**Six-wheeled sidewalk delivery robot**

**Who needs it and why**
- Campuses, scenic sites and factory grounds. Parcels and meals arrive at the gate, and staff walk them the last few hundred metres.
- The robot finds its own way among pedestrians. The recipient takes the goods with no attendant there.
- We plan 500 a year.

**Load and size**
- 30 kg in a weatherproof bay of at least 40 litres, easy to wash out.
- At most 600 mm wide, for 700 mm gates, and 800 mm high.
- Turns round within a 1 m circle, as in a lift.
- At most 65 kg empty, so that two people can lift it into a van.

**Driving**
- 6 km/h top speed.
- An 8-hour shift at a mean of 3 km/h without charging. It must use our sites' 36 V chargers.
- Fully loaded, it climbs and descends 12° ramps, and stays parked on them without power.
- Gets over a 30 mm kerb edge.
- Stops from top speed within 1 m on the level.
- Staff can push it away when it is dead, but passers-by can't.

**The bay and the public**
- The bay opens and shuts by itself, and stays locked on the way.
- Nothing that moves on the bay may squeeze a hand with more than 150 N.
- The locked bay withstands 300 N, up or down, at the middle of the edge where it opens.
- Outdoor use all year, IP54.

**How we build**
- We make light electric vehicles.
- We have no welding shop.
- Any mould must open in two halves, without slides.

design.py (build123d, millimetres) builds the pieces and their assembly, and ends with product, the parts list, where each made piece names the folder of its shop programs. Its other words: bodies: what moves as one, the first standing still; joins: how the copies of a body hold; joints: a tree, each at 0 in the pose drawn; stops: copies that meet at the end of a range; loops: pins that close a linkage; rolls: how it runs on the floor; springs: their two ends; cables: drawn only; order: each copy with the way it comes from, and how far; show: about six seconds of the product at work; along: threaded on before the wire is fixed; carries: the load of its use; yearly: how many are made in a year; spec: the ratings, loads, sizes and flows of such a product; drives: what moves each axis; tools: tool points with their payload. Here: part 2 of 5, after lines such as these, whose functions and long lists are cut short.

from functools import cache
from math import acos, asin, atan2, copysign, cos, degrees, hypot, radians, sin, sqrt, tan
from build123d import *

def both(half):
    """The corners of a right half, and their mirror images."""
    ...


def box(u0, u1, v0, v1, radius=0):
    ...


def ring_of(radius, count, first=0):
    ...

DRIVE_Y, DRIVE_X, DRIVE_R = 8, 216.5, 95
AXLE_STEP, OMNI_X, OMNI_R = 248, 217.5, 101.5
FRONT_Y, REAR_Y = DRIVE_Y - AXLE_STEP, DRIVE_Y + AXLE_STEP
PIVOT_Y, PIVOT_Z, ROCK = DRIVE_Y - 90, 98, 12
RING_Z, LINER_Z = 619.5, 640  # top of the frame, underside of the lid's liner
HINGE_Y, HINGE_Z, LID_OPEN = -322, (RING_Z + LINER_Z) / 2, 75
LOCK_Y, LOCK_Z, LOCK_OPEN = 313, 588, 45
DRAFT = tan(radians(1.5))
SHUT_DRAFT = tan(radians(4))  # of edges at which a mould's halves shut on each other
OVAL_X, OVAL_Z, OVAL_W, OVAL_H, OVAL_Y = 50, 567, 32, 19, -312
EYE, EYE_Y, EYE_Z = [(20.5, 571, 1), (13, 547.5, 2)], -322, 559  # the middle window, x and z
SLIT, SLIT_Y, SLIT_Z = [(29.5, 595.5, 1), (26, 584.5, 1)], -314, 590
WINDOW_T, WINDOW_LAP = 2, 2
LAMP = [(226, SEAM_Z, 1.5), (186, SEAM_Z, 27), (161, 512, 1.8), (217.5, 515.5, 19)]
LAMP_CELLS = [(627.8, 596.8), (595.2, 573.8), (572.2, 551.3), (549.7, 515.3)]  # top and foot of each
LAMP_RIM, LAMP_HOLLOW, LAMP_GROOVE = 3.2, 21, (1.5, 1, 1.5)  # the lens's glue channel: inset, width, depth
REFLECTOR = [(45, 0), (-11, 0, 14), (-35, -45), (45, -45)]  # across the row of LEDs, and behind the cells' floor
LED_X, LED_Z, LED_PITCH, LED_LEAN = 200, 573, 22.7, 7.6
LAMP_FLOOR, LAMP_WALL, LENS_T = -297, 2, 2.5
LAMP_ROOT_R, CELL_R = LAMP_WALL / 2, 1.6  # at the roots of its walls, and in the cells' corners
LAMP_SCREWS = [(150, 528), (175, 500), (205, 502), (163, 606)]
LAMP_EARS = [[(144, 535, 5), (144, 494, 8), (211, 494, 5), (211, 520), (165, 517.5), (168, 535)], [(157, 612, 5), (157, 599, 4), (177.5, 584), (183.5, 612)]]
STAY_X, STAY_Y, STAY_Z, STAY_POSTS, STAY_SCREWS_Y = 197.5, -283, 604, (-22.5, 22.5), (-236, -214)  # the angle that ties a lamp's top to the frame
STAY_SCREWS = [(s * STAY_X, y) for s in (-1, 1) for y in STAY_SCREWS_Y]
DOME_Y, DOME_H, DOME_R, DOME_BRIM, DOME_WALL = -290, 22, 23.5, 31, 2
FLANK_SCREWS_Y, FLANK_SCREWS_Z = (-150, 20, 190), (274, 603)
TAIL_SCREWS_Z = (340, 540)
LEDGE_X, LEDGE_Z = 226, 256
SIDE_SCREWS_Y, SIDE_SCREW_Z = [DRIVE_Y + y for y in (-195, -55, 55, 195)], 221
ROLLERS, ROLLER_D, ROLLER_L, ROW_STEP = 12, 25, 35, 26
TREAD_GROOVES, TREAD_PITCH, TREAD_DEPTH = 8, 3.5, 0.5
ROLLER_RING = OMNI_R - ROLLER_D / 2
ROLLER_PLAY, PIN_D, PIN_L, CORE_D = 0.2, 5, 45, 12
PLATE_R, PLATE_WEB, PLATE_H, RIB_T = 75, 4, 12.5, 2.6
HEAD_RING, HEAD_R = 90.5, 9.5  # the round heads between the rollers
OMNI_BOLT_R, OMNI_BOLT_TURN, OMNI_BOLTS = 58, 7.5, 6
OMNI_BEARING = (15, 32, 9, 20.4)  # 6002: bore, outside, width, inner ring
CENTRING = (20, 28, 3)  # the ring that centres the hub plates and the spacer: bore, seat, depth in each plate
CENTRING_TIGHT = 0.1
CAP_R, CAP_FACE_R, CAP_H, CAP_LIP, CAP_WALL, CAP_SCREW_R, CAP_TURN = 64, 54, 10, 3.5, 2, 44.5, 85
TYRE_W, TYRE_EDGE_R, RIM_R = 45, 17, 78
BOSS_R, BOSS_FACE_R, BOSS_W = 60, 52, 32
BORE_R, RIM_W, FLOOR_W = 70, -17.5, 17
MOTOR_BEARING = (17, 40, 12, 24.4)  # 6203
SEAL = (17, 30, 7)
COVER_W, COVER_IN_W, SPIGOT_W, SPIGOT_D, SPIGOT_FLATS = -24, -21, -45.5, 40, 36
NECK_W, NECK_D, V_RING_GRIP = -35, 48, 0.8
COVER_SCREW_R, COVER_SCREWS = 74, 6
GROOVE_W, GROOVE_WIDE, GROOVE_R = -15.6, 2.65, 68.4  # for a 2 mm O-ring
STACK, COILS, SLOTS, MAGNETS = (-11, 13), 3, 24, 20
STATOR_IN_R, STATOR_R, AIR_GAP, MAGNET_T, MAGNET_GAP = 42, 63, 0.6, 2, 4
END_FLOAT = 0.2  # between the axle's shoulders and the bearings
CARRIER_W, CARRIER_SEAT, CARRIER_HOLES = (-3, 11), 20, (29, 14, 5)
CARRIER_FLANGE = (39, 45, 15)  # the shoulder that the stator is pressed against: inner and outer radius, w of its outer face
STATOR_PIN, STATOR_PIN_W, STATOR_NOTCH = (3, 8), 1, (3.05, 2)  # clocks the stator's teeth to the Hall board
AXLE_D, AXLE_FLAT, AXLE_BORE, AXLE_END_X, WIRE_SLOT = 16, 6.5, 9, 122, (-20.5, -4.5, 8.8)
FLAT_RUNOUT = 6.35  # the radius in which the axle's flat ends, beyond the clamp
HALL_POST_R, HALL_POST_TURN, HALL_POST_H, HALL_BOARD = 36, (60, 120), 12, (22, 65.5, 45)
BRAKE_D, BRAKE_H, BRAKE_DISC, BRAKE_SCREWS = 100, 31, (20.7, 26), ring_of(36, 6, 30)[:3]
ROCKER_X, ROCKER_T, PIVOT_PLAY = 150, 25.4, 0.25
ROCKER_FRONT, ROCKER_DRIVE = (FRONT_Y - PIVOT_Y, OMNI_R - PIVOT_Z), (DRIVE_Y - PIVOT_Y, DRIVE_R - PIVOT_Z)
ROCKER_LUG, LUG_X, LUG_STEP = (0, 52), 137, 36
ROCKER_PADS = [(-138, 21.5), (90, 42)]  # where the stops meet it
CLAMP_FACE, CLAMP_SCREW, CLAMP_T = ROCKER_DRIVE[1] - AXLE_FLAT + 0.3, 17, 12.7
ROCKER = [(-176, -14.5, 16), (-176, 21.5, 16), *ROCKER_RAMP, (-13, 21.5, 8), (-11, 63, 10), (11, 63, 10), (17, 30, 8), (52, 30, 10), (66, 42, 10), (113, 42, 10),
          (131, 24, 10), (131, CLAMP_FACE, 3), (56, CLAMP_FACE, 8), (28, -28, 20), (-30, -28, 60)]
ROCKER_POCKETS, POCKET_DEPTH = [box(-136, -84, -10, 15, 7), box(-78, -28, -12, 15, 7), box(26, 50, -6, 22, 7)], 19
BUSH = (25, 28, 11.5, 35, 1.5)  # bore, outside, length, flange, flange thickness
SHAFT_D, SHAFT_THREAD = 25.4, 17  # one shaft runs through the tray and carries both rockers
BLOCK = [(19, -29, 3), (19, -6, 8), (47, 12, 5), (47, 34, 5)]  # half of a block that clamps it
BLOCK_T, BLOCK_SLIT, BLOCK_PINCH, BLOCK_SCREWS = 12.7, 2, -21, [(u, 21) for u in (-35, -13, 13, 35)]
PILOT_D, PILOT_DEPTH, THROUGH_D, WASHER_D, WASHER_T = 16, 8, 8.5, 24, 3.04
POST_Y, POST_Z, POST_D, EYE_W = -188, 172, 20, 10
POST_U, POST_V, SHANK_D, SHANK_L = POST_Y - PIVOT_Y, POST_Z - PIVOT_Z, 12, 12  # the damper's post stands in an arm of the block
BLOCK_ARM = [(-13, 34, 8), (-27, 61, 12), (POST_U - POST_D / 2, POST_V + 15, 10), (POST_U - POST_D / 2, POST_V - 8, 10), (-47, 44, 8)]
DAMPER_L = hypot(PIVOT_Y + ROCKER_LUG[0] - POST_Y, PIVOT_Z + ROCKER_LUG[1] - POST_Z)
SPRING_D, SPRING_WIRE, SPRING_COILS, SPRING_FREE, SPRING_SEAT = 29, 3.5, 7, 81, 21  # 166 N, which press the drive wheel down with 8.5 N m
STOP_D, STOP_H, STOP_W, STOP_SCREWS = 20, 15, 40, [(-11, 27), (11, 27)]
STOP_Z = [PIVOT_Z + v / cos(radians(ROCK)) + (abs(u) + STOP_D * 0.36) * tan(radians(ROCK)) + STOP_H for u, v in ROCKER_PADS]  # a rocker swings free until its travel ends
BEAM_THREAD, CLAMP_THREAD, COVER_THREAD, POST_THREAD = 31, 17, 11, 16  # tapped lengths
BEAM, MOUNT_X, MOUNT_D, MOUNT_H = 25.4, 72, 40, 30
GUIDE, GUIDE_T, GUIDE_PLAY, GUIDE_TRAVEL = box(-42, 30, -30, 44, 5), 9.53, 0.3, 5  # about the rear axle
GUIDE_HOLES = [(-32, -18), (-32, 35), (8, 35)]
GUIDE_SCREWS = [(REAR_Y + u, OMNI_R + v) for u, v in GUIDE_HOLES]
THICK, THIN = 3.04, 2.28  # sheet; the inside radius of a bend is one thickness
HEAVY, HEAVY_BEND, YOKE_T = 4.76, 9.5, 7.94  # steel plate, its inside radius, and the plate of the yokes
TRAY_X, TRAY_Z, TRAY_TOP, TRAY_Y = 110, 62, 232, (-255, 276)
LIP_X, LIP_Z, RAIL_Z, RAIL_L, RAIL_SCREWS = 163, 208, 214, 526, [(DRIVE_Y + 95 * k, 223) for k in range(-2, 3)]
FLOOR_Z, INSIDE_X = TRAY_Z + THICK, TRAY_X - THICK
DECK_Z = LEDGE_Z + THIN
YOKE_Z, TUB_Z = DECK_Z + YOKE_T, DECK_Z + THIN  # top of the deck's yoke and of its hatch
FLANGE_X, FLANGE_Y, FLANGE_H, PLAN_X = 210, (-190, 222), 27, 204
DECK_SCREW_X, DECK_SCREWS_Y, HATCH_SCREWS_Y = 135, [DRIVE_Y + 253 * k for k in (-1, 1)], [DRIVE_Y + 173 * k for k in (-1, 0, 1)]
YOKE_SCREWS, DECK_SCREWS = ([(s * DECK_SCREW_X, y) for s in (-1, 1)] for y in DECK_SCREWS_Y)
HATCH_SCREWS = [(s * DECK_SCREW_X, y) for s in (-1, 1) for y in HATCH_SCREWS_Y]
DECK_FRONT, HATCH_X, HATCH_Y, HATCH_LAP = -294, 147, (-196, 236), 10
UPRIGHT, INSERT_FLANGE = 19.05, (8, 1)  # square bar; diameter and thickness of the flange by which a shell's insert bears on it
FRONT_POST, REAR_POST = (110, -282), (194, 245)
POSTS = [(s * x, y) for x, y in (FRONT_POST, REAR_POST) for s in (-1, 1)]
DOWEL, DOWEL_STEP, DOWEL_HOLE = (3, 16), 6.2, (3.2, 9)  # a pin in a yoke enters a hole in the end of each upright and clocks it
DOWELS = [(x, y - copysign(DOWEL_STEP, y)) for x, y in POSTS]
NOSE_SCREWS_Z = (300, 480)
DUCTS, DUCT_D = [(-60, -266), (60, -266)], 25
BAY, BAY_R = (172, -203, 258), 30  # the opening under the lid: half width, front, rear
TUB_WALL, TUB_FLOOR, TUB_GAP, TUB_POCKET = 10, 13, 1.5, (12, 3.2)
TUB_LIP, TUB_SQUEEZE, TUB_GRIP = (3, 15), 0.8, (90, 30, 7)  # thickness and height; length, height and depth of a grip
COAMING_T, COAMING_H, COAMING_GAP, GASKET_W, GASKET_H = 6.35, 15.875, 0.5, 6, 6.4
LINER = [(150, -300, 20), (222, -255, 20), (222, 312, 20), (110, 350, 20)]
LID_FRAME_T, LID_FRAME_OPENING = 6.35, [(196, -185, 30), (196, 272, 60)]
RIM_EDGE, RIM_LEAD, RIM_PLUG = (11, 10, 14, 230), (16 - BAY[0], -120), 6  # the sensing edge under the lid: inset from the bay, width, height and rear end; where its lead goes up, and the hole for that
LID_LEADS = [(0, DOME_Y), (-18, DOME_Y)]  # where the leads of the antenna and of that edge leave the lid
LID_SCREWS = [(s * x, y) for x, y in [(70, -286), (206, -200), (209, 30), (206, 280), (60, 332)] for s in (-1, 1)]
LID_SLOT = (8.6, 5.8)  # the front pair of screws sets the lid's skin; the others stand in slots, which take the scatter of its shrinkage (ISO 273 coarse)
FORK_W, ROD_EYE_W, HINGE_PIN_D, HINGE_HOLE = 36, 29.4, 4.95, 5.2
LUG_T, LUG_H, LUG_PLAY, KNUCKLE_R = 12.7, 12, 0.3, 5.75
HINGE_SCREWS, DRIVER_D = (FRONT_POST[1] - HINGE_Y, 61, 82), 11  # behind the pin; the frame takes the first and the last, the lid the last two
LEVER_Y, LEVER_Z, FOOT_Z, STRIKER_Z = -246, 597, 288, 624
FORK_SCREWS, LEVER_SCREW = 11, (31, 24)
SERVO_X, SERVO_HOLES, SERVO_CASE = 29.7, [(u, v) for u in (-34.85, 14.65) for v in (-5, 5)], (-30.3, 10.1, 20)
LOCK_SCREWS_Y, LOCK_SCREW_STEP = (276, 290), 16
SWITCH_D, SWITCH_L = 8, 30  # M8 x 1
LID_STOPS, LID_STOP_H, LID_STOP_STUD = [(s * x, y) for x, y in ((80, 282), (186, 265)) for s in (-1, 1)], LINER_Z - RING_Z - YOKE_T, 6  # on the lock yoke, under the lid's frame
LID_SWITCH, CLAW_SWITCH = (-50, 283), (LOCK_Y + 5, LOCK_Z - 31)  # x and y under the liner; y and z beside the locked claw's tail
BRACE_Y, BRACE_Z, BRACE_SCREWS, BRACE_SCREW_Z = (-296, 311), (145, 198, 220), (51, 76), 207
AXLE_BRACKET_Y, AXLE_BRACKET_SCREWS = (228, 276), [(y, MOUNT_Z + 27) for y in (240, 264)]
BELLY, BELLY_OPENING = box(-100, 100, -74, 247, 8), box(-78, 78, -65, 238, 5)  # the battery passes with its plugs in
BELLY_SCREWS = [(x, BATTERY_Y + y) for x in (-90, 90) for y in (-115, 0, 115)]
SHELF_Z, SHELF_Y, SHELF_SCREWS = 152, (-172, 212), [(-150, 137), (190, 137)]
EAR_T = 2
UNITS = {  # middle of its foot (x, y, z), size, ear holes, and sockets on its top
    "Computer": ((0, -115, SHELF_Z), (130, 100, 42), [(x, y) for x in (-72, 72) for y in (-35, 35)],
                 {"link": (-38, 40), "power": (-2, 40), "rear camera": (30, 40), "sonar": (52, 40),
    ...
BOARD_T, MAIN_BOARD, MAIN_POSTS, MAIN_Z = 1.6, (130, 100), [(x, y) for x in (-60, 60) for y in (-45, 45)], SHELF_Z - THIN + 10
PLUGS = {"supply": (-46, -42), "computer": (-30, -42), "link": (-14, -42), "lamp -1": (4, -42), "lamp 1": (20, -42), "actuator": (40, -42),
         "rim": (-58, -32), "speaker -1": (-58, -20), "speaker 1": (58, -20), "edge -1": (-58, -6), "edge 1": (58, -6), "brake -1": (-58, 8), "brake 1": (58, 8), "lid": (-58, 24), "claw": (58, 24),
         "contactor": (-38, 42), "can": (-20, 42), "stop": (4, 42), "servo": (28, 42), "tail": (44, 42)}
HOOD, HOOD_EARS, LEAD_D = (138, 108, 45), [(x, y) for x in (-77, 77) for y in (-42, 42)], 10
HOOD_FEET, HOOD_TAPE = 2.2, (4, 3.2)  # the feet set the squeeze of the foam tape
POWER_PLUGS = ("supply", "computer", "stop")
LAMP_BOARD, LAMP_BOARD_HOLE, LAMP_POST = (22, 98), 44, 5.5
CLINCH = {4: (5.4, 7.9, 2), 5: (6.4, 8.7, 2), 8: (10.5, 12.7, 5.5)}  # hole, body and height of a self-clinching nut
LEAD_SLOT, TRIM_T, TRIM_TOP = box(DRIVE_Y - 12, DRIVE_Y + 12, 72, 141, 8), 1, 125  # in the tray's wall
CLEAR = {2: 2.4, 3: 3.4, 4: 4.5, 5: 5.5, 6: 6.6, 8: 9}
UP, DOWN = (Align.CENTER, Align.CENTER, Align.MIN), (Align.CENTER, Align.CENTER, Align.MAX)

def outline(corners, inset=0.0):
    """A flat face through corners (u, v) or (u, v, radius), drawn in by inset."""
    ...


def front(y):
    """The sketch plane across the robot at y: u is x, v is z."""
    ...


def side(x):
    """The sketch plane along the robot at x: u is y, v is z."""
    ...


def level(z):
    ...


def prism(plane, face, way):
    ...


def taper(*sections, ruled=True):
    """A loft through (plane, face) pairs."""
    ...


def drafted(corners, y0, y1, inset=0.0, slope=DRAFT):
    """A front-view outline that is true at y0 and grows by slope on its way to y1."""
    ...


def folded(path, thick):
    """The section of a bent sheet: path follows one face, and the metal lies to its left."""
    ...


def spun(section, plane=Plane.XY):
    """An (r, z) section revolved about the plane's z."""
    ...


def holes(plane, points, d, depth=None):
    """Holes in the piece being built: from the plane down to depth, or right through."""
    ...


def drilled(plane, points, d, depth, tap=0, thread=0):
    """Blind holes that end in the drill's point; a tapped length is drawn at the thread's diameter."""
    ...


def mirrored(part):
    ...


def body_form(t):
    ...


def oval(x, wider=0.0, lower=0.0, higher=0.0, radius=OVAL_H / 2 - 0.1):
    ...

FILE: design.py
def along_lamp(v, hand=1):
    """The point (x, z) that lies v above the middle of the row of LEDs."""
    return hand * (LED_X + v * sin(radians(LED_LEAN))), LED_Z + v * cos(radians(LED_LEAN))


LED_STEPS = [LED_PITCH * (k - 1.5) for k in range(4)]


def lamp_cell(top, foot, rim=LAMP_RIM):
    """One reflector cell: its upper inner corner sweeps round."""
    outer = lambda z: LAMP[3][0] + (LAMP[0][0] - LAMP[3][0]) * (z - LAMP[3][1]) / (LAMP[0][1] - LAMP[3][1]) - LAMP_RIM
    inner = lambda z: LAMP[2][0] + (LAMP[1][0] - LAMP[2][0]) * (z - LAMP[2][1]) / (LAMP[1][1] - LAMP[2][1]) + rim
    heel = max(foot, LAMP[3][1] + LAMP_RIM)
    return [(outer(top), top, CELL_R), (inner(top), top, LAMP[1][2] - LAMP_RIM if top > 620 else 4), (inner(foot), foot, CELL_R),
            (outer(heel), heel, LAMP[3][2] - LAMP_RIM if heel > foot else CELL_R)]


def reflector(t):
    """The trough that the cells' floors follow, grown by t."""
    lean = radians(LED_LEAN)
    plane = Plane((LED_X, LAMP_FLOOR, LED_Z), (cos(lean), 0, -sin(lean)), (sin(lean), 0, cos(lean))).offset(-80)
    return prism(plane, outline(REFLECTOR, -t), plane.z_dir * 160)


@cache
def lamp_hollows():
    """The pockets behind the reflectors."""
    hollows, mouth = [], LAMP_FLOOR + 8
    for top, foot in LAMP_CELLS:
        corners = [(x, z, r if r > 4 else 0) for x, z, r in lamp_cell(top, foot, LAMP_WALL - 0.4)]
        with BuildPart(mode=Mode.PRIVATE) as hollow:
            add(drafted(corners, LAMP_FLOOR - 30, mouth, 0.6, DRAFT / 2))
            add(reflector(LAMP_WALL + 0.3), mode=Mode.SUBTRACT)
            fillet(hollow.edges().filter_by(lambda e: e.center().Y < mouth - 1), LAMP_ROOT_R)
            split(bisect_by=front(LAMP_FLOOR - LAMP_HOLLOW), keep=Keep.BOTTOM)
        hollows.append(hollow.part)
    return hollows


@cache
def make_left_lamp_housing():
    back, (inset, wide, deep) = LAMP_FLOOR + LAMP_WALL, LAMP_GROOVE
    with BuildPart() as housing:
        add(drafted(LAMP, -335, back, 0.4 + 15 * DRAFT))
        add(body_form(LENS_T), mode=Mode.INTERSECT)
        with BuildSketch(front(back)):
            add([outline(ear) for ear in LAMP_EARS])
        extrude(amount=LAMP_WALL)
        fillet(housing.edges(Select.NEW).filter_by(lambda e: abs(e.center().Y - LAMP_FLOOR) < 0.01), LAMP_ROOT_R)
        for top, foot in LAMP_CELLS:
            with BuildPart(mode=Mode.SUBTRACT) as cell:
                add(drafted(lamp_cell(top, foot), LAMP_FLOOR + 1, -335, 0.4, DRAFT / 2))
                add(reflector(0), mode=Mode.INTERSECT)
                fillet(cell.edges(Select.NEW), LAMP_ROOT_R)
        with BuildPart(mode=Mode.SUBTRACT):
            extrude(front(-335) * (outline(LAMP, inset) - outline(LAMP, inset + wide)), 335 + LAMP_FLOOR, dir=(0, 1, 0))
            add(body_form(LENS_T).moved(Pos(0, deep, 0)), mode=Mode.SUBTRACT)
        add(lamp_hollows(), mode=Mode.SUBTRACT)
        for v in (-LAMP_BOARD_HOLE, LAMP_BOARD_HOLE):
            x, z = along_lamp(v)
            post = Plane((x, back + LAMP_POST, z), z_dir=(0, 1, 0))
            add(spun([(0, -LAMP_POST), (2.6, -LAMP_POST), (2.5, 0), (0, 0)], post))
            holes(post, [(0, 0)], 1.8, LAMP_POST)
        for u in STAY_POSTS:
            post = Plane((STAY_X + u, STAY_Y, STAY_Z), z_dir=(0, 1, 0))
            add(spun([(0, back - STAY_Y), (3.2, back - STAY_Y), (3, 0), (0, 0)], post))
            holes(post, [(0, 0)], 2.3, 8)
        holes(front(LAMP_FLOOR - 1), [along_lamp(v) for v in LED_STEPS], 6.5, LAMP_WALL + 2)
        holes(front(LAMP_FLOOR - 1), LAMP_SCREWS, CLEAR[3], LAMP_WALL + 2)
    return housing.part


@cache
def make_right_lamp_housing():
    return mirrored(make_left_lamp_housing())


@cache
def make_left_lens():
    with BuildPart() as lens:
        extrude(front(-335) * outline(LAMP, 0.5), 55, dir=(0, 1, 0))
        add(body_form(0), mode=Mode.INTERSECT)
        add(body_form(LENS_T), mode=Mode.SUBTRACT)
    return lens.part


@cache
def make_right_lens():
    return mirrored(make_left_lens())


def pane(corners, middle, lap=WINDOW_LAP):
    with BuildPart() as window:
        with BuildSketch():
            add(outline([(x, z - middle, r) for x, z, r in corners], -lap))
        extrude(amount=WINDOW_T)
    return window.part


@cache
def make_oval_window():
    return pane(oval(0), OVAL_Z)


@cache
def make_middle_window():
    return pane(both(EYE), EYE_Z)


@cache
def make_slit_window():
    return pane(both(SLIT), SLIT_Z, 1.2)


@cache
def make_dome():
    with BuildPart() as dome:
        with BuildSketch(Plane.XZ) as section:
            with Locations((0, DOME_H - DOME_R)):
                Circle(DOME_R)
            add(outline([(0, 0), (DOME_BRIM, 0), (DOME_BRIM - 0.1, 1.2), (DOME_R - 2, 3), (0, 3)]))
            Rectangle(DOME_BRIM, DOME_H, align=Align.MIN, mode=Mode.INTERSECT)
            fillet(section.vertices().sort_by_distance((DOME_R, 3, 0))[0], 3)
            with Locations((0, DOME_H - DOME_R)):
                Circle(DOME_R - DOME_WALL, mode=Mode.SUBTRACT)
        revolve(axis=Axis.Z)
    return dome.part


def bay(inset=0.0):
    return outline(box(-BAY[0], BAY[0], BAY[1], BAY[2], BAY_R), inset)


TUB_H = RING_Z - TUB_Z


def tub_grips():
    """A recess for the fingers inside each side wall."""
    long, high, deep = TUB_GRIP
    y, z, face = (BAY[1] + BAY[2]) / 2, TUB_H - high, BAY[0] - TUB_GAP - TUB_WALL
    grip = outline(box(y - long / 2, y + long / 2, z - high / 2, z + high / 2, 10))
    return [prism(side(s * (face - 3)), grip, (s * (deep + 2), 0, 0)) for s in (-1, 1)]


@cache
def make_tub():
    """Lifts out through the bay's opening, for cleaning and to reach the hatch. Its rim thins to a lip that presses on the coaming, so spills run inward."""
    inside, (lip, rim) = TUB_GAP + TUB_WALL, TUB_LIP
    with BuildPart() as tub:
        add(taper((level(0), bay(TUB_GAP + TUB_H * DRAFT)), (level(TUB_H), bay(TUB_GAP)), (level(TUB_H + rim), bay(-TUB_SQUEEZE))))
        fillet(tub.faces().sort_by(Axis.Z)[0].edges(), TUB_WALL + 4)
        with BuildPart(mode=Mode.SUBTRACT) as room:
            add(taper((level(TUB_FLOOR), bay(inside + (TUB_H - TUB_FLOOR) * DRAFT)), (level(TUB_H), bay(inside)), (level(TUB_H + rim), bay(lip - TUB_SQUEEZE))))
            fillet(room.faces().sort_by(Axis.Z)[0].edges(), 8)
        add(tub_grips(), mode=Mode.SUBTRACT)
        with Locations(*HATCH_SCREWS):  # the screws' heads locate it
            Cone(TUB_POCKET[0] / 2 + 0.5, TUB_POCKET[0] / 2, TUB_POCKET[1], align=UP, mode=Mode.SUBTRACT)
    return tub.part


def round_bay(wide, high):
    """Adds a band that runs round the bay's mouth."""
    middle = -COAMING_T / 2
    extrude(bay(middle - wide / 2), high)
    extrude(bay(middle + wide / 2), high, mode=Mode.SUBTRACT)


@cache
def make_coaming():
    """Keeps water out of the bay; its ends meet at the rear, where the adhesive of its foot fills the gap."""
    with BuildPart() as coaming:
        round_bay(COAMING_T, COAMING_H)
        with Locations((0, BAY[2], 0)):
            Box(COAMING_GAP, 4 * COAMING_T, COAMING_H, align=UP, mode=Mode.SUBTRACT)
    return coaming.part


@cache
def make_gasket():
    with BuildPart() as gasket:
        round_bay(GASKET_W, GASKET_H)
    return gasket.part


def hood_form(t, slope=DRAFT):
    wide, long, high = HOOD
    with BuildPart() as form:
        extrude(outline(box(-wide / 2, wide / 2, -long / 2, long / 2, 5), t), high, taper=degrees(slope))
    return form.part


def hood_room():
    """Inside, the wall leans more from just below the deepest notch."""
    return hood_form(THIN) & hood_form(THIN - (HOOD[2] - max(map(lead_d, PLUGS)) - 1) * (SHUT_DRAFT - DRAFT), SHUT_DRAFT)


def hood_ear(x, y):
    return outline(box(x - 11, x + 6, y - 6, y + 6, 2) if x > 0 else box(x - 6, x + 11, y - 6, y + 6, 2))


def lead_d(name):
    return 4 if name in POWER_PLUGS else 3


def lead_way(name):
    """The way from a socket of the main board to the nearest wall of the hood."""
    x, y = PLUGS[name]
    return Vector(0, copysign(1, y)) if HOOD[1] / 2 - abs(y) < HOOD[0] / 2 - abs(x) else Vector(copysign(1, x), 0)


@cache
def make_board_hood():
    """A wall round the main board. The leads are plugged in from above and laid in notches of its rim, where the cover's foam seals them."""
    with BuildPart() as hood:
        add(hood_form(0))
        for x, y in HOOD_EARS:
            extrude(hood_ear(x, y), EAR_T)
        add(hood_room(), mode=Mode.SUBTRACT)
        with Locations(*((x + copysign(0.75, x), y) for x, y in HOOD_EARS)):
            Box(9.5, 9.5, HOOD_FEET, align=DOWN)
        holes(level(0), HOOD_EARS, CLEAR[4])
        for name, (x, y) in PLUGS.items():
            d, way = lead_d(name), lead_way(name)
            notch = outline([(1, -d / 2 - 0.1), (1, d / 2 + 0.1), (-d, d / 2, d / 2 - 0.1), (-d, -d / 2, d / 2 - 0.1)])
            add(prism(Plane((x, y, HOOD[2]), (0, 0, 1), way), notch, way * 15), mode=Mode.SUBTRACT)
    return hood.part


@cache
def make_hood_cover():
    with BuildPart() as cover:
        with BuildSketch():
            RectangleRounded(HOOD[0] + 1, HOOD[1] + 1, 5)
            add([hood_ear(x, y) for x, y in HOOD_EARS])
        extrude(amount=THIN)
        holes(level(0), HOOD_EARS, CLEAR[4])
    return cover.part


@cache
def make_hood_gasket():
    rim, (wide, high) = box(-HOOD[0] / 2, HOOD[0] / 2, -HOOD[1] / 2, HOOD[1] / 2, 5), HOOD_TAPE
    with BuildPart() as gasket:
        extrude(outline(rim, -0.4), high)
        extrude(outline(rim, wide - 0.4), high, mode=Mode.SUBTRACT)
    return gasket.part


# ================================================================ omni wheels
# A plate lies with its flat face on z = 0, the plane of its row's pins; spokes stand at 0, 30, ... degrees.
PITCH, OMNI_SEAT = 360 / ROLLERS, OMNI_BEARING[1] - 0.08  # still tight when the nylon is wet; the hub plate shuts the bearing in
CORE_BORE = PIN_D + 0.2
CORE = [(CORE_BORE / 2, 0), (CORE_BORE / 2 + 0.17, ROLLER_L / 2), (CORE_D / 2 - 0.2, ROLLER_L / 2), (CORE_D / 2, 0),
        (CORE_D / 2 - 0.2, -ROLLER_L / 2), (CORE_BORE / 2 + 0.17, -ROLLER_L / 2)]


@cache
def make_roller_core():
    with BuildPart() as core:
        add(spun(CORE))
    return core.part


@cache
def make_roller_tread():
    with BuildPart() as tread:
        with BuildSketch(Plane.XZ) as section:
            with Locations((-ROLLER_RING, 0)):
                Circle(OMNI_R)  # the barrel follows the wheel's rim
            Rectangle(ROLLER_D, ROLLER_L - 1, align=(Align.MIN, Align.CENTER), mode=Mode.INTERSECT)
            fillet(section.vertices().filter_by(lambda v: CORE_D / 2 < v.X < ROLLER_D / 2 - 0.5), 1.2)
            span = degrees(TREAD_PITCH * (TREAD_GROOVES - 1) / OMNI_R)
            with Locations((-ROLLER_RING, 0)), PolarLocations(OMNI_R, TREAD_GROOVES, -span / 2, span, endpoint=True):
                Polygon((-TREAD_DEPTH, 0), (TREAD_DEPTH, -2 * TREAD_DEPTH), (TREAD_DEPTH, 2 * TREAD_DEPTH), align=None, mode=Mode.SUBTRACT)
        revolve(axis=Axis.Z)
        add(spun([(0, ROLLER_L / 2), *CORE[2:5], (0, -ROLLER_L / 2)]), mode=Mode.SUBTRACT)
    return tread.part


def head_form(t):
    """The round head between two rollers, t under its surface."""
    apex, rim = (ROLLER_L / 2 + ROLLER_PLAY + t) / sin(radians(PITCH / 2)), HEAD_RING + HEAD_R - t
    with BuildPart() as head:
        with BuildSketch():
            Polygon(*((r, s * (r - apex) * tan(radians(PITCH / 2))) for r, s in ((apex + 3, -1), (OMNI_R, -1), (OMNI_R, 1), (apex + 3, 1))), align=None)
        extrude(amount=HEAD_R + 2, taper=0.7)
        add(spun([(60, 0), (rim, 0), (rim - 0.2, HEAD_R - t, HEAD_R - t - 0.5), (60, HEAD_R - t)]), mode=Mode.INTERSECT)
    return head.part


def omni_plate(height):
    """What hub plate and clamp plate share: web, rim, ribs, and the hollow heads that hold the pins."""
    with BuildPart() as plate:
        add(spun([(0, 0), (PLATE_R, 0), (PLATE_R - 0.15, 6), (PLATE_R - 3, 6), (PLATE_R - 3.1, PLATE_WEB), (0, PLATE_WEB)]))
        with BuildPart(mode=Mode.PRIVATE) as spoke:
            add(head_form(0))
            with BuildPart():
                add(prism(side(17), outline(both([(RIB_T / 2 + 0.15, 1), (RIB_T / 2, height)])), (HEAD_RING - 17, 0, 0)))
                add(prism(front(-5), outline([(0, 0), (HEAD_RING, 0), (HEAD_RING - 2, HEAD_R - 1), (CAP_R + 4, height), (0, height)]), (0, 10, 0)), mode=Mode.INTERSECT)
            with BuildPart(mode=Mode.SUBTRACT):
                add(head_form(RIB_T))
                add(taper(*((level(z), outline(box(HEAD_RING - 1.5, OMNI_R, -0.7, 0.7), -z * DRAFT / 2)) for z in (0, HEAD_R))), mode=Mode.SUBTRACT)  # the pins end against it
        with PolarLocations(0, ROLLERS):
            add(spoke.part)
        with PolarLocations(ROLLER_RING, ROLLERS, PITCH / 2):
            Cylinder(PIN_D / 2, PIN_L + 0.4, rotation=(90, 0, 0), mode=Mode.SUBTRACT)
    return plate.part


@cache
def make_hub_plate():
    high = ROW_STEP / 2
    with BuildPart() as plate:
        add(omni_plate(PLATE_H))
        add(spun([(0, 0), (17.7, 0), (17.5, high), (0, high)]))
        with PolarLocations(OMNI_BOLT_R, OMNI_BOLTS, -OMNI_BOLT_TURN):
            Cone(4.6, 4.4, high, align=UP)
            Cone(CLEAR[4] / 2, CLEAR[4] / 2 + 0.15, high, align=UP, mode=Mode.SUBTRACT)
        Cone(13.2, 13.4, high, align=UP, mode=Mode.SUBTRACT)
        holes(level(high), [(0, 0)], *CENTRING[1:])
    return plate.part


@cache
def make_clamp_plate():
    seat, wide = OMNI_SEAT, OMNI_BEARING[2]
    with BuildPart() as plate:
        add(omni_plate(PLATE_H))
        add(spun([(0, 0), (19.7, 0), (19.5, PLATE_H), (0, PLATE_H)]))
        with PolarLocations(CAP_SCREW_R, 3):
            Cone(3.4, 3.2, PLATE_H, align=UP)
        holes(level(PLATE_H), ring_of(CAP_SCREW_R, 3), 2.4, 10)
        holes(level(PLATE_WEB), ring_of(OMNI_BOLT_R, OMNI_BOLTS, OMNI_BOLT_TURN), CLEAR[4], PLATE_WEB)
        add(spun([(0, 0), (seat / 2 + 0.5, 0), (seat / 2, 0.5), (seat / 2, wide), (13.5, wide), (13.6, PLATE_H), (0, PLATE_H)]), mode=Mode.SUBTRACT)  # 6002
    return plate.part


def cap_form(t):
    with BuildPart() as form:
        add(spun([(0, -5), (CAP_R - t + 0.3, -5), (CAP_R - t - 0.2, CAP_LIP - 0.55 * t, max(1.5 - t, 0.5)), (CAP_FACE_R - 0.28 * t, CAP_H - t, 8 - t), (0, CAP_H - t)]))
        with PolarLocations(CAP_SCREW_R, 3):
            add(spun([(0, CAP_WALL - t), (3 + 0.7 * t, CAP_WALL - t), (3.15 + 0.7 * t, CAP_H + 1), (0, CAP_H + 1)]), mode=Mode.SUBTRACT)
    return form.part


@cache
def make_hub_cap():
    with BuildPart() as cap:
        add(cap_form(0))
        add(cap_form(CAP_WALL), mode=Mode.SUBTRACT)
        Cylinder(CAP_R + 5, 10, align=DOWN, mode=Mode.SUBTRACT)
        holes(level(CAP_WALL), ring_of(CAP_SCREW_R, 3), CLEAR[3], CAP_WALL)
    return cap.part


# Turned pieces: the outside from the end that points outward, as (r, z).
STUB_SEAT = OMNI_X - ROW_STEP / 2 - OMNI_BEARING[2] - ROCKER_X
STUB_END = STUB_SEAT + ROW_STEP + 2 * OMNI_BEARING[2] - 0.3
STUB_OUT = [(7, STUB_END), (7.495, STUB_END - 0.5), (7.495, STUB_SEAT), (10, STUB_SEAT), (10, STUB_SEAT - 5), (12.5, STUB_SEAT - 15), (12.5, 0)]
STUB_IN = [(7.5, 0.5 - PILOT_DEPTH), (7.985, 1 - PILOT_DEPTH), (7.985, 0)]


def sleeve(outward, inward, bore):
    with BuildPart() as piece:
        add(spun([(bore / 2, outward[0][1]), *outward, *inward[::-1], (bore / 2, inward[0][1])]))
    return piece.part


@cache
def make_stub_axle():
    return sleeve(STUB_OUT, STUB_IN, THROUGH_D)


SPACER_OUT, SPACER_IN, SPACER_BORE = [(9.2, ROW_STEP), (9.5, ROW_STEP - 0.3)], [(9.2, 0), (9.5, 0.3)], 15.5


@cache
def make_bearing_spacer():
    return sleeve(SPACER_OUT, SPACER_IN, SPACER_BORE)


CENTRING_OUT = [(CENTRING[1] / 2 - 0.4, CENTRING[2] - 0.1), ((CENTRING[1] + CENTRING_TIGHT) / 2, CENTRING[2] - 0.6)]
CENTRING_IN = [(r, -z) for r, z in CENTRING_OUT]


@cache
def make_centring_ring():
    return sleeve(CENTRING_OUT, CENTRING_IN, CENTRING[0])


def end_washer(d, thick):
    with BuildPart() as washer:
        Cylinder(d / 2, thick, align=UP)
        holes(level(0), [(0, 0)], THROUGH_D)
    return washer.part


@cache
def make_axle_washer():
    return end_washer(WASHER_D, WASHER_T)


@cache
def make_shaft_washer():
    return end_washer(BUSH[3], HEAVY)


# ================================================================ hub motors
@cache
def make_tyre():
    with BuildPart() as tyre:
        add(spun([(RIM_R, -TYRE_W / 2), (DRIVE_R, -TYRE_W / 2, TYRE_EDGE_R - 0.5), (DRIVE_R, TYRE_W / 2, TYRE_EDGE_R - 0.5), (RIM_R, TYRE_W / 2)]))
    return tyre.part


OUTER_BEARING_W, INNER_BEARING_W = FLOOR_W, COVER_IN_W - MOTOR_BEARING[2]
SEAT_R = MOTOR_BEARING[1] / 2 - 0.01  # N7
SHELL_OUT = [(BOSS_FACE_R - 1, BOSS_W), (BOSS_FACE_R + 1, BOSS_W - 0.8), (BOSS_R, TYRE_W / 2 + 1.5), (BOSS_R, TYRE_W / 2), (RIM_R - 0.5, TYRE_W / 2), (RIM_R, TYRE_W / 2 - 0.5)]
SHELL_IN = [(RIM_R - 0.5, RIM_W), (RIM_R, RIM_W + 0.5)]

SHELL_BORE = [(BORE_R + 0.5, RIM_W), (BORE_R, RIM_W + 1.2), (BORE_R, STACK[1] + 1), (BORE_R - 3, STACK[1] + 1), (BORE_R - 3, FLOOR_W), (SEAT_R + 0.5, FLOOR_W), (SEAT_R, FLOOR_W + 0.5),
              (SEAT_R, FLOOR_W + MOTOR_BEARING[2]), (16, FLOOR_W + MOTOR_BEARING[2]), (16, FLOOR_W + MOTOR_BEARING[2] + 0.8)]


@cache
def make_motor_shell():
    with BuildPart() as shell:
        add(spun([(0, BOSS_W), *SHELL_OUT, *SHELL_IN[::-1], *SHELL_BORE, (0, SHELL_BORE[-1][1])]))
        drilled(Plane((0, 0, RIM_W), (1, 0, 0), (0, 0, -1)), ring_of(COVER_SCREW_R, COVER_SCREWS), 3.3, COVER_THREAD + 3, 4, COVER_THREAD)
    return shell.part


LIP_W = STACK[0] - 1.2
COVER_OUT = [(SPIGOT_D / 2 - 0.5, SPIGOT_W), (SPIGOT_D / 2, SPIGOT_W + 0.5), (SPIGOT_D / 2, NECK_W), (NECK_D / 2 - 0.5, NECK_W), (NECK_D / 2, NECK_W + 0.5), (NECK_D / 2, COVER_W - 3), (NECK_D / 2 + 6, COVER_W),
             (BORE_R - 3, COVER_W), (BORE_R - 1, -TYRE_W / 2), (RIM_R - 0.7, -TYRE_W / 2), (RIM_R - 0.2, -TYRE_W / 2 + 0.5)]
COVER_IN = [(BORE_R - 0.4, LIP_W), (BORE_R - 0.03, LIP_W - 0.4), (BORE_R - 0.03, RIM_W), (RIM_R - 0.2, RIM_W)]
COVER_BORE = [(BORE_R - 3.5, LIP_W), (BORE_R - 3.5, COVER_IN_W + 1), (BORE_R - 4.5, COVER_IN_W), (SEAT_R + 0.5, COVER_IN_W), (SEAT_R, COVER_IN_W - 0.5), (SEAT_R, INNER_BEARING_W),
              (SEAL[1] / 2 + 0.5, INNER_BEARING_W), (SEAL[1] / 2, INNER_BEARING_W - 1), (SEAL[1] / 2, SPIGOT_W)]


@cache
def make_motor_cover():
    with BuildPart() as cover:
        add(spun([*COVER_OUT, *COVER_IN[::-1], *COVER_BORE]))
        add(spun(box(GROOVE_R, BORE_R, GROOVE_W, GROOVE_W + GROOVE_WIDE)), mode=Mode.SUBTRACT)
        with Locations(*((0, s * (SPIGOT_FLATS / 2 + 5), NECK_W) for s in (-1, 1))):  # flats that drive the brake disc
            Box(SPIGOT_D, 10, NECK_W - SPIGOT_W, align=DOWN, mode=Mode.SUBTRACT)
        holes(level(0), ring_of(COVER_SCREW_R, COVER_SCREWS), CLEAR[4])
    return cover.part


AXLE_END_W, AXLE_STEP_W, JOURNAL_R = AXLE_END_X - DRIVE_X, ROCKER_X - DRIVE_X, MOTOR_BEARING[0] / 2 - 0.015  # g6 once plated
AXLE_OUT = [(JOURNAL_R - 0.5, FLOOR_W + MOTOR_BEARING[2]), (JOURNAL_R, FLOOR_W + MOTOR_BEARING[2] - 0.5), (JOURNAL_R, FLOOR_W), (12, FLOOR_W), (12, CARRIER_W[1])]
AXLE_IN = [(AXLE_D / 2 - 0.5, AXLE_END_W), (AXLE_D / 2 - 0.02, AXLE_END_W + 0.5), (AXLE_D / 2 - 0.02, AXLE_STEP_W), (JOURNAL_R, AXLE_STEP_W + 2), (JOURNAL_R, COVER_IN_W + END_FLOAT),
           (CARRIER_SEAT / 2 - 0.2, COVER_IN_W + END_FLOAT), (CARRIER_SEAT / 2 - 0.2, CARRIER_W[0] - 1), (CARRIER_SEAT / 2 + 0.025, CARRIER_W[0]), (CARRIER_SEAT / 2 + 0.025, CARRIER_W[1])]
AXLE_BORE_DEPTH = WIRE_SLOT[1] - AXLE_END_W


@cache
def make_motor_axle():
    """Of bar that comes quenched and tempered (+QT, 1000 MPa). The carrier's seat is knurled, as is the carrier's rim under the stator."""
    end = AXLE_STEP_W + FLAT_RUNOUT
    with BuildPart() as axle:
        add(spun([(0, AXLE_OUT[0][1]), *AXLE_OUT, *AXLE_IN[::-1], (0, AXLE_END_W)]))
        drilled(Plane((0, 0, AXLE_END_W), z_dir=(0, 0, -1)), [(0, 0)], AXLE_BORE, AXLE_BORE_DEPTH)
        with BuildSketch(side(0)):  # the flat that the clamp bears on
            add(outline([(-AXLE_FLAT, AXLE_END_W), (-AXLE_FLAT, end, FLAT_RUNOUT), (-AXLE_D, end), (-AXLE_D, AXLE_END_W)]))
        extrude(amount=AXLE_D / 2, both=True, mode=Mode.SUBTRACT)
        with BuildSketch(front(1)):
            with Locations((0, (WIRE_SLOT[0] + WIRE_SLOT[1]) / 2)):
                SlotOverall(WIRE_SLOT[1] - WIRE_SLOT[0], WIRE_SLOT[2], rotation=90)
        extrude(amount=-CARRIER_SEAT, mode=Mode.SUBTRACT)
    return axle.part


CARRIER_OUT = [(CARRIER_FLANGE[1] - 0.5, CARRIER_FLANGE[2]), (CARRIER_FLANGE[1], CARRIER_FLANGE[2] - 0.5)]
CARRIER_IN = [(STATOR_IN_R - 0.5, CARRIER_W[0]), (STATOR_IN_R + 0.02, CARRIER_W[0] + 1), (STATOR_IN_R + 0.02, STACK[1]), (CARRIER_FLANGE[1], STACK[1])]
CARRIER_BORE = [(CARRIER_FLANGE[0], CARRIER_FLANGE[2]), (CARRIER_FLANGE[0], CARRIER_W[1]),
                (CARRIER_SEAT / 2 + 0.5, CARRIER_W[1]), (CARRIER_SEAT / 2, CARRIER_W[1] - 0.5), (CARRIER_SEAT / 2, CARRIER_W[0])]
CARRIER_VENTS = ring_of(CARRIER_HOLES[0], 6, 90)[1:]
HALL_POSTS = [(HALL_POST_R * cos(radians(a)), HALL_POST_R * sin(radians(a))) for a in HALL_POST_TURN]


@cache
def make_stator_carrier():
    with BuildPart() as carrier:
        add(spun([*CARRIER_OUT, *CARRIER_IN[::-1], *CARRIER_BORE[::-1]]))
        holes(level(0), CARRIER_VENTS, CARRIER_HOLES[1])
        holes(level(0), HALL_POSTS, 3)  # M3
        drilled(Plane((0, STATOR_IN_R + 0.1, STATOR_PIN_W), z_dir=(0, 1, 0)), [(0, 0)], *STATOR_PIN)  # H7
    return carrier.part


@cache
def make_hall_board():
    inner, outer, half = HALL_BOARD
    with BuildPart() as board:
        with BuildSketch():
            Circle(outer)
            Circle(inner, mode=Mode.SUBTRACT)
            Polygon((0, 0), *((s * 100 * sin(radians(half)), 100 * cos(radians(half))) for s in (1, -1)), align=None, mode=Mode.INTERSECT)
        extrude(amount=BOARD_T)
        holes(level(0), HALL_POSTS, 3.2)
    return board.part


# ================================================================ suspension
ROCKER_BRAKE_SCREWS = [(ROCKER_DRIVE[0] + u, ROCKER_DRIVE[1] + v) for u, v in BRAKE_SCREWS]
LUG_DEPTH = ROCKER_X - LUG_X


def rocker_outline():
    u, v = ROCKER_DRIVE
    with BuildSketch() as sketch:
        add(outline(ROCKER))
        with Locations((u, v - 10)):
            SlotCenterToCenter(20, AXLE_D, rotation=90, mode=Mode.SUBTRACT)
    return sketch.face()


@cache
def make_left_rocker():
    with BuildPart() as rocker:
        extrude(rocker_outline(), ROCKER_T, dir=(0, 0, -1))
        for pocket in ROCKER_POCKETS:
            extrude(outline(pocket), POCKET_DEPTH, dir=(0, 0, -1), mode=Mode.SUBTRACT)
        extrude(outline(box(-20, 24, LUG_STEP, 70)), LUG_DEPTH, dir=(0, 0, -1), mode=Mode.SUBTRACT)
        holes(level(0), [(0, 0)], BUSH[1])  # H7
        holes(level(0), [ROCKER_FRONT], PILOT_D, PILOT_DEPTH)
        holes(level(0), [ROCKER_FRONT], 8)  # M8
        holes(level(0), [ROCKER_LUG], 6)  # M6
        holes(level(0), ROCKER_BRAKE_SCREWS, CLEAR[5])
        drilled(front(CLAMP_FACE), [(ROCKER_DRIVE[0] + s * CLAMP_SCREW, -ROCKER_T / 2) for s in (-1, 1)], 6.8, CLAMP_THREAD + 5, 8, CLAMP_THREAD)
    return rocker.part


@cache
def make_right_rocker():
    return mirrored(make_left_rocker())


@cache
def make_axle_clamp():
    with BuildPart() as clamp:
        with BuildSketch():
            RectangleRounded(2 * CLAMP_SCREW + 24, ROCKER_T - 0.4, 4)
        extrude(amount=CLAMP_T)
        holes(level(0), [(-CLAMP_SCREW, 0), (CLAMP_SCREW, 0)], CLEAR[8])
    return clamp.part


SHAFT_END, PIVOT_R = ROCKER_X + BUSH[4] + PIVOT_PLAY, BUSH[0] / 2 - 0.025  # f7 once plated
SHAFT_OUT = [(PIVOT_R - 0.5, SHAFT_END), (PIVOT_R, SHAFT_END - 0.8), (PIVOT_R, INSIDE_X), (SHAFT_D / 2, INSIDE_X - 3)]


@cache
def make_pivot_shaft():
    """The wheels' overhang bends the shaft, and no screwed joint: 17 MPa standing loaded, 120 MPa on a 40 mm step."""
    half = [(0, SHAFT_END), *SHAFT_OUT]
    with BuildPart() as shaft:
        add(spun([*half, *((r, -z) for r, z in reversed(half))]))
        for s in (-1, 1):
            drilled(Plane((0, 0, s * SHAFT_END), z_dir=(0, 0, s)), [(0, 0)], 6.8, SHAFT_THREAD + 5, 8, SHAFT_THREAD)
    return shaft.part


def block_blank(bore):
    with BuildPart() as blank:
        with BuildSketch():
            add(outline([*BLOCK, *BLOCK_ARM, *both(BLOCK)[-3:]]))
            Circle(bore / 2, mode=Mode.SUBTRACT)
        extrude(amount=BLOCK_T)
    return blank.part


@cache
def make_shaft_block():
    """Lies on a wall of the tray. The shaft bears upward in its bore, and a screw draws the slit below shut.
    Its arm carries the damper's post, so the coil-over's force returns to the pivot in steel."""
    half = BLOCK[0][0]
    with BuildPart() as block:
        add(block_blank(BUSH[0]))  # H7
        holes(level(0), [(POST_U, POST_V)], SHANK_D)  # H7
        holes(level(0), BLOCK_SCREWS, 8)  # M8
        holes(side(0), [(BLOCK_PINCH, BLOCK_T / 2)], CLEAR[6], half)
        holes(side(half), [(BLOCK_PINCH, BLOCK_T / 2)], 6, half)  # M6
        extrude(outline(box(-BLOCK_SLIT / 2, BLOCK_SLIT / 2, BLOCK[0][1], 0)), BLOCK_T, mode=Mode.SUBTRACT)
    return block.part


POST_L, SHANK_R = LUG_X - TRAY_X - BLOCK_T, SHANK_D / 2 - 0.015
POST_OUT = [(6.5, POST_L), (POST_D / 2, POST_L - 6), (POST_D / 2, 0)]
POST_IN = [(SHANK_R - 0.5, -SHANK_L), (SHANK_R, 0.5 - SHANK_L), (SHANK_R, 0)]


@cache
def make_damper_post():
    return sleeve(POST_OUT, POST_IN, 6)  # M6 right through


SPRING_L = DAMPER_L - 2 * SPRING_SEAT


@cache
def make_spring():
    with BuildPart() as spring:
        add(spun(box(SPRING_D / 2 - SPRING_WIRE, SPRING_D / 2, 0, SPRING_L)))
    return spring.part


def beam_ends(half):
    """A pilot seat and an M8 thread in each end of the beam being built."""
    for s in (-1, 1):
        end = Plane((s * half, 0, 0), z_dir=(s, 0, 0))
        drilled(end, [(0, 0)], 6.8, BEAM_THREAD + 5, 8, BEAM_THREAD)
        drilled(end, [(0, 0)], PILOT_D, PILOT_DEPTH + 1)


@cache
def make_rear_beam():
    with BuildPart() as beam:
        Box(2 * ROCKER_X, BEAM, BEAM)
        beam_ends(ROCKER_X)
        holes(level(0), [(-MOUNT_X, 0), (MOUNT_X, 0)], CLEAR[8])
    return beam.part


@cache
def make_axle_guide():
    """The rear beam slides up and down in its window, which takes the wheels' drag off the rubber mounts and ends the travel."""
    with BuildPart() as guide:
        with BuildSketch():
            add(outline(GUIDE))
            RectangleRounded(BEAM + 2 * GUIDE_PLAY, BEAM + 2 * GUIDE_TRAVEL, 1, mode=Mode.SUBTRACT)
        extrude(amount=GUIDE_T)
        holes(level(0), GUIDE_HOLES, CLEAR[5])
    return guide.part


# ================================================================ frame and brackets
def bent(path, thick, y0, y1):
    """Adds a sheet to the piece being built, bent to a front-view path and running from y0 to y1."""
    extrude(front(y0) * folded(path, thick), y1 - y0, dir=(0, 1, 0))


def trimmed(plane, corners):
    """Keeps what lies inside an outline, seen square to the plane."""
    extrude(plane * outline(corners), 800, both=True, mode=Mode.INTERSECT)


def ears(name):
    (x, y, _), _, points, _ = UNITS[name]
    return [(x + u, y + v) for u, v in points]


WALL_CLINCH = [(y, BRACE_SCREW_Z) for d in BRACE_SCREWS for y in (BRACE_Y[0] + d, BRACE_Y[1] - d)] + AXLE_BRACKET_SCREWS
STOPS = [(PIVOT_Y + u, z) for (u, _), z in zip(ROCKER_PADS, STOP_Z)]
PIVOT_SCREWS = [(PIVOT_Y + u, PIVOT_Z + v) for u, v in BLOCK_SCREWS]
FLOOR_CLINCH = [*ears("Converter"), *ears("Radio")]


@cache
def make_tray():
    with BuildPart() as tray:
        bent([(-TRAY_X, TRAY_TOP), (-TRAY_X, TRAY_Z), (TRAY_X, TRAY_Z), (TRAY_X, TRAY_TOP)], THICK, *TRAY_Y)
        extrude(outline(BELLY_OPENING), FLOOR_Z, mode=Mode.SUBTRACT)
        holes(level(FLOOR_Z), BELLY_SCREWS, CLINCH[5][0], THICK)
        holes(level(FLOOR_Z), FLOOR_CLINCH, CLINCH[4][0], THICK)
        walls = side(TRAY_X)
        holes(walls, [*WALL_CLINCH, *GUIDE_SCREWS], CLINCH[5][0], 2 * TRAY_X)
        holes(walls, [*SHELF_SCREWS, *RAIL_SCREWS, *((y + u, z + v) for y, z in STOPS for u, v in STOP_SCREWS)], CLEAR[5], 2 * TRAY_X)
        holes(walls, [(POST_Y, POST_Z)], CLEAR[6], 2 * TRAY_X)
        holes(walls, [(PIVOT_Y, PIVOT_Z)], SHAFT_D + 0.6, 2 * TRAY_X)
        holes(walls, PIVOT_SCREWS, CLEAR[8], 2 * TRAY_X)
        holes(walls, [(DRIVE_Y + u, DRIVE_R + v) for u, v in BRAKE_SCREWS[::2]], 12, 2 * TRAY_X)  # for the driver
        for cut in (LEAD_SLOT, box(REAR_Y - 20, TRAY_Y[1] + 20, OMNI_R - 20, OMNI_R + 24, 6)):  # motor leads, rear beam
            extrude(walls * outline(cut), -2 * TRAY_X, mode=Mode.SUBTRACT)
    return tray.part


RAIL_CLINCH = [(DECK_SCREW_X, y) for y in (*DECK_SCREWS_Y, *HATCH_SCREWS_Y)]


@cache
def make_side_rail():
    """Stiffens a wall of the tray, and carries the deck and a chassis side."""
    leg, top, lip = TRAY_X + THICK, LEDGE_Z - THICK, LIP_X - THICK
    with BuildPart() as rail:
        bent([(leg, RAIL_Z), (leg, top), (lip, top), (lip, LIP_Z)], THICK, DRIVE_Y - RAIL_L / 2, DRIVE_Y + RAIL_L / 2)
        holes(side(leg), RAIL_SCREWS, CLINCH[5][0], THICK)
        holes(level(LEDGE_Z), RAIL_CLINCH, CLINCH[5][0], THICK)
        holes(side(LIP_X), [(y, SIDE_SCREW_Z) for y in SIDE_SCREWS_Y], CLINCH[4][0], THICK)
    return rail.part


def frame_plate(z, hand, tail):
    """Deck or top ring: a plate whose face at z has a flange on each side, up (1) or down (-1)."""
    path = [(-FLANGE_X, z + hand * FLANGE_H), (-FLANGE_X, z), (FLANGE_X, z), (FLANGE_X, z + hand * FLANGE_H)]
    bent(path[::hand], THIN, -300, 310)
    trimmed(level(0), both([(DECK_SCREW_X, DECK_FRONT, 10), (PLAN_X, -245, 10), (PLAN_X, FLANGE_Y[0]), (230, FLANGE_Y[0]), (230, FLANGE_Y[1]), (PLAN_X, FLANGE_Y[1]), *tail]))
    holes(level(0), POSTS, CLEAR[5])
    holes(side(0), [(y, FLANK_SCREWS_Z[hand < 0]) for y in FLANK_SCREWS_Y], CLEAR[4])


FOOT_SCREWS = [(0, LEVER_Y + s * FORK_SCREWS) for s in (-1, 1)]
CLAW_WEB_X = -EYE_W / 2
LOCK_SCREWS = {hand: [(web + hand * LOCK_SCREW_STEP, y) for y in LOCK_SCREWS_Y] for hand, web in ((-1, CLAW_WEB_X), (1, SERVO_X))}
BASE_SCREWS = [(s * FRONT_POST[0], HINGE_Y + HINGE_SCREWS[-1]) for s in (-1, 1)]


@cache
def make_deck():
    with BuildPart() as deck:
        frame_plate(LEDGE_Z, 1, [(PLAN_X, 258, 3), (HATCH_X, 271, 3)])
        extrude(outline(box(-INSIDE_X, INSIDE_X, HATCH_Y[0] + HATCH_LAP, HATCH_Y[1] - HATCH_LAP, 10)), RING_Z, mode=Mode.SUBTRACT)
        holes(level(0), [*YOKE_SCREWS, *DECK_SCREWS, *HATCH_SCREWS], CLEAR[5])
        holes(level(0), DUCTS, DUCT_D)
    return deck.part


@cache
def make_hatch():
    """Carries the tub, and opens over the electronics."""
    with BuildPart() as hatch:
        extrude(outline(box(-HATCH_X, HATCH_X, *HATCH_Y, 10)), THIN)
        holes(level(0), HATCH_SCREWS, CLEAR[5])
    return hatch.part


@cache
def make_deck_yoke():
    """Leads the actuator's thrust to the front uprights."""
    with BuildPart() as yoke:
        extrude(outline(both([(DECK_SCREW_X, DECK_FRONT, 10), (HATCH_X, DECK_FRONT + 9, 10), (HATCH_X, LEVER_Y + 26, 10)])), YOKE_T)
        holes(level(0), DUCTS, DUCT_D + 9)
        holes(level(0), [*POSTS[:2], *YOKE_SCREWS], CLEAR[5])
        holes(level(0), FOOT_SCREWS, 5)  # M5
        holes(level(0), DOWELS[:2], DOWEL[0])  # H7
    return yoke.part


RING_TAIL = [(PLAN_X, 276, 10), (100, 298, 10)]


@cache
def make_top_ring():
    with BuildPart() as ring:
        frame_plate(RING_Z, -1, RING_TAIL)
        for opening in (bay(), outline(box(-22, 22, -282, -218, 5))):  # the bay, the actuator
            extrude(opening, RING_Z, mode=Mode.SUBTRACT)
        holes(level(0), DUCTS, DUCT_D)
        holes(level(0), BASE_SCREWS, CLINCH[5][0])
        holes(level(0), [*LOCK_SCREWS[-1], *LOCK_SCREWS[1], *STAY_SCREWS], CLEAR[5])
        holes(level(0), DOWELS[2:], CLEAR[3])
        holes(level(0), [*LEAF_SCREWS, LID_SWITCH], DRIVER_D)
    return ring.part


@cache
def make_lock_yoke():
    """Leads a pull on the locked lid round the coaming to the rear uprights."""
    x, y, end = BAY[0] + 8, BAY[2] + 8, REAR_POST[1] - 19
    with BuildPart() as yoke:
        extrude(outline(both([(x, y, 36), (x, end, 3), (PLAN_X, end, 3), *RING_TAIL])), YOKE_T)
        holes(level(0), POSTS[2:], CLEAR[5])
        holes(level(0), [*LOCK_SCREWS[-1], *LOCK_SCREWS[1]], 5)  # M5
        holes(level(0), [LID_SWITCH], SWITCH_D)  # M8 x 1
        holes(level(0), LID_STOPS, 6)  # M6
        holes(level(0), DOWELS[2:], DOWEL[0])  # H7
    return yoke.part


STRIKER_SCREWS, LEAF_X = [(-6.5, LOCK_Y), (6.5, LOCK_Y)], FRONT_POST[0] + LUG_T + LUG_PLAY
LEAF_SCREWS = [(s * LEAF_X, HINGE_Y + v) for s in (-1, 1) for v in HINGE_SCREWS[1:]]
LEVER_SCREWS = [(s * LEVER_SCREW[0], LEVER_Y + k * LEVER_SCREW[1]) for s in (-1, 1) for k in (-1, 1)]


def skin_holes():
    """For the screws of the lid's skin: two holes at the hinges, and slots that point at the middle between those."""
    with BuildSketch() as sketch:
        with Locations(*LID_SCREWS[:2]):
            Circle(LID_SLOT[1] / 2)
        with Locations(*(Location((x, y), degrees(atan2(y - LID_SCREWS[0][1], x))) for x, y in LID_SCREWS[2:])):
            SlotOverall(*LID_SLOT)
    return sketch.sketch


@cache
def make_lid_liner():
    with BuildPart() as liner:
        extrude(outline(both(LINER)), THIN)
        extrude(skin_holes(), THIN, mode=Mode.SUBTRACT)
        holes(level(0), [*LEAF_SCREWS, *LEVER_SCREWS], CLEAR[5])
        holes(level(0), STRIKER_SCREWS, CLEAR[4])
        holes(level(0), LID_LEADS, LEAD_D)
        holes(level(0), [RIM_LEAD], RIM_PLUG)
    return liner.part


@cache
def make_lid_frame():
    """Lies on the liner, and holds the hinges, the levers and the striker."""
    with BuildPart() as frame:
        extrude(outline(both([(28, DOME_Y + 10, 5), (28, LINER[0][1], 3), *LINER])), LID_FRAME_T)  # the notch clears the leads' grommets
        extrude(outline(both(LID_FRAME_OPENING)), LID_FRAME_T, mode=Mode.SUBTRACT)
        extrude(skin_holes(), LID_FRAME_T, mode=Mode.SUBTRACT)
        holes(level(0), [*LEAF_SCREWS, *LEVER_SCREWS], 5)  # M5
        holes(level(0), STRIKER_SCREWS, 4)  # M4
    return frame.part


FRONT_UPRIGHT_L, REAR_UPRIGHT_L = RING_Z - THIN - YOKE_Z, RING_Z - THIN - DECK_Z
FRONT_UPRIGHT_HOLES, REAR_UPRIGHT_HOLES = [z - YOKE_Z for z in NOSE_SCREWS_Z], [z - DECK_Z for z in TAIL_SCREWS_Z]
FRONT_DOWEL, REAR_DOWEL = Plane((0, DOWEL_STEP, 0), z_dir=(0, 0, -1)), Plane((0, -DOWEL_STEP, REAR_UPRIGHT_L))


def upright(length, across, dowel):
    """Solid bar, tapped at both ends, and drilled across at the given heights for a shell's screws."""
    with BuildPart() as piece:
        Box(UPRIGHT, UPRIGHT, length, align=UP)
        for end in (level(length), Plane((0, 0, 0), z_dir=(0, 0, -1))):
            drilled(end, [(0, 0)], 4.2, POST_THREAD + 4, 5, POST_THREAD)
        drilled(dowel, [(0, 0)], *DOWEL_HOLE)
        holes(front(0), [(0, z) for z in across], CLEAR[4])
    return piece.part


@cache
def make_rear_upright():
    return upright(REAR_UPRIGHT_L, REAR_UPRIGHT_HOLES, REAR_DOWEL)


@cache
def make_front_upright():
    return upright(FRONT_UPRIGHT_L, FRONT_UPRIGHT_HOLES, FRONT_DOWEL)


LUG_PIN = HINGE_Z - RING_Z


@cache
def make_hinge_lug():
    """Half a hinge: one stands on the frame, and one hangs beside it from the lid."""
    near, far, r = HINGE_SCREWS[0] - 15, HINGE_SCREWS[-1] + 9, KNUCKLE_R
    edge = [(near, 0, 5), (far, 0, 2), (far, LUG_H, 2), (near, LUG_H, 10), (10, LUG_PIN + r, 10), (-r, LUG_PIN + r, r - 0.1), (-r, LUG_PIN - r, r - 0.1), (8, LUG_PIN - r, 10)]
    with BuildPart() as lug:
        extrude(side(-LUG_T / 2) * outline(edge), LUG_T)
        holes(side(0), [(0, LUG_PIN)], HINGE_HOLE)
        holes(level(0), [(0, v) for v in HINGE_SCREWS], CLEAR[5])
    return lug.part


def eye_cheek(half, pin):
    return both([(half, -1), (half, 9), (6, pin + 6, 5)])


def fork(half, pin, screws, d):
    """A U of sheet with its back on z = 0, and a pin hole through both cheeks at y = 0."""
    with BuildPart() as piece:
        bent([(-FORK_W / 2, 60), (-FORK_W / 2, 0), (FORK_W / 2, 0), (FORK_W / 2, 60)], THIN, -80, 80)
        trimmed(side(0), eye_cheek(half, pin))
        holes(side(0), [(0, pin)], HINGE_HOLE)
        holes(level(THIN), screws, CLEAR[d], THIN)
    return piece.part


@cache
def make_lid_lever():
    """One of two angles that hold the actuator's rod, which so carries the lid all the way, and pulls it down on its gasket."""
    (x, y), pin = LEVER_SCREW, LINER_Z - LEVER_Z
    with BuildPart() as lever:
        bent([(FORK_W / 2 - THICK, 80), (FORK_W / 2 - THICK, 0), (x + 9, 0)], THICK, -80, 80)
        trimmed(side(0), eye_cheek(y + 8, pin + 2))
        holes(side(0), [(0, pin)], HINGE_HOLE)
        holes(level(THICK), [(x, -y), (x, y)], CLEAR[5], THICK)
    return lever.part


@cache
def make_actuator_foot():
    return fork(FORK_SCREWS + 8, FOOT_Z - YOKE_Z, [(0, s * FORK_SCREWS) for s in (-1, 1)], 5)


@cache
def make_striker():
    return fork(10, LINER_Z - STRIKER_Z, [(x, 0) for x, _ in STRIKER_SCREWS], 4)


def lock_angle(web, hand, behind, below):
    """Adds an angle that hangs from the top ring; its face at x = web looks at the claw, and reaches so far behind and below the claw's pivot."""
    top, y0, y1, z0 = RING_Z - THIN, LOCK_SCREWS_Y[0] - 8, LOCK_Y + behind, LOCK_Z - below
    bent([(web + hand * (LOCK_SCREW_STEP + 9), top), (web, top), (web, z0 - 1)][::hand], THICK, y0, y1)
    end, relief = LOCK_SCREWS_Y[1] + 8, top - 2.6 * THICK
    trimmed(side(0), [(y0, top + 1), (end, top + 1), (end, relief, 1), (y1, relief, 3), (y1, z0, 5), (LOCK_Y - behind, z0, 5), (y0, top - 20, 5)])
    holes(level(top), LOCK_SCREWS[hand], CLEAR[5], THICK)
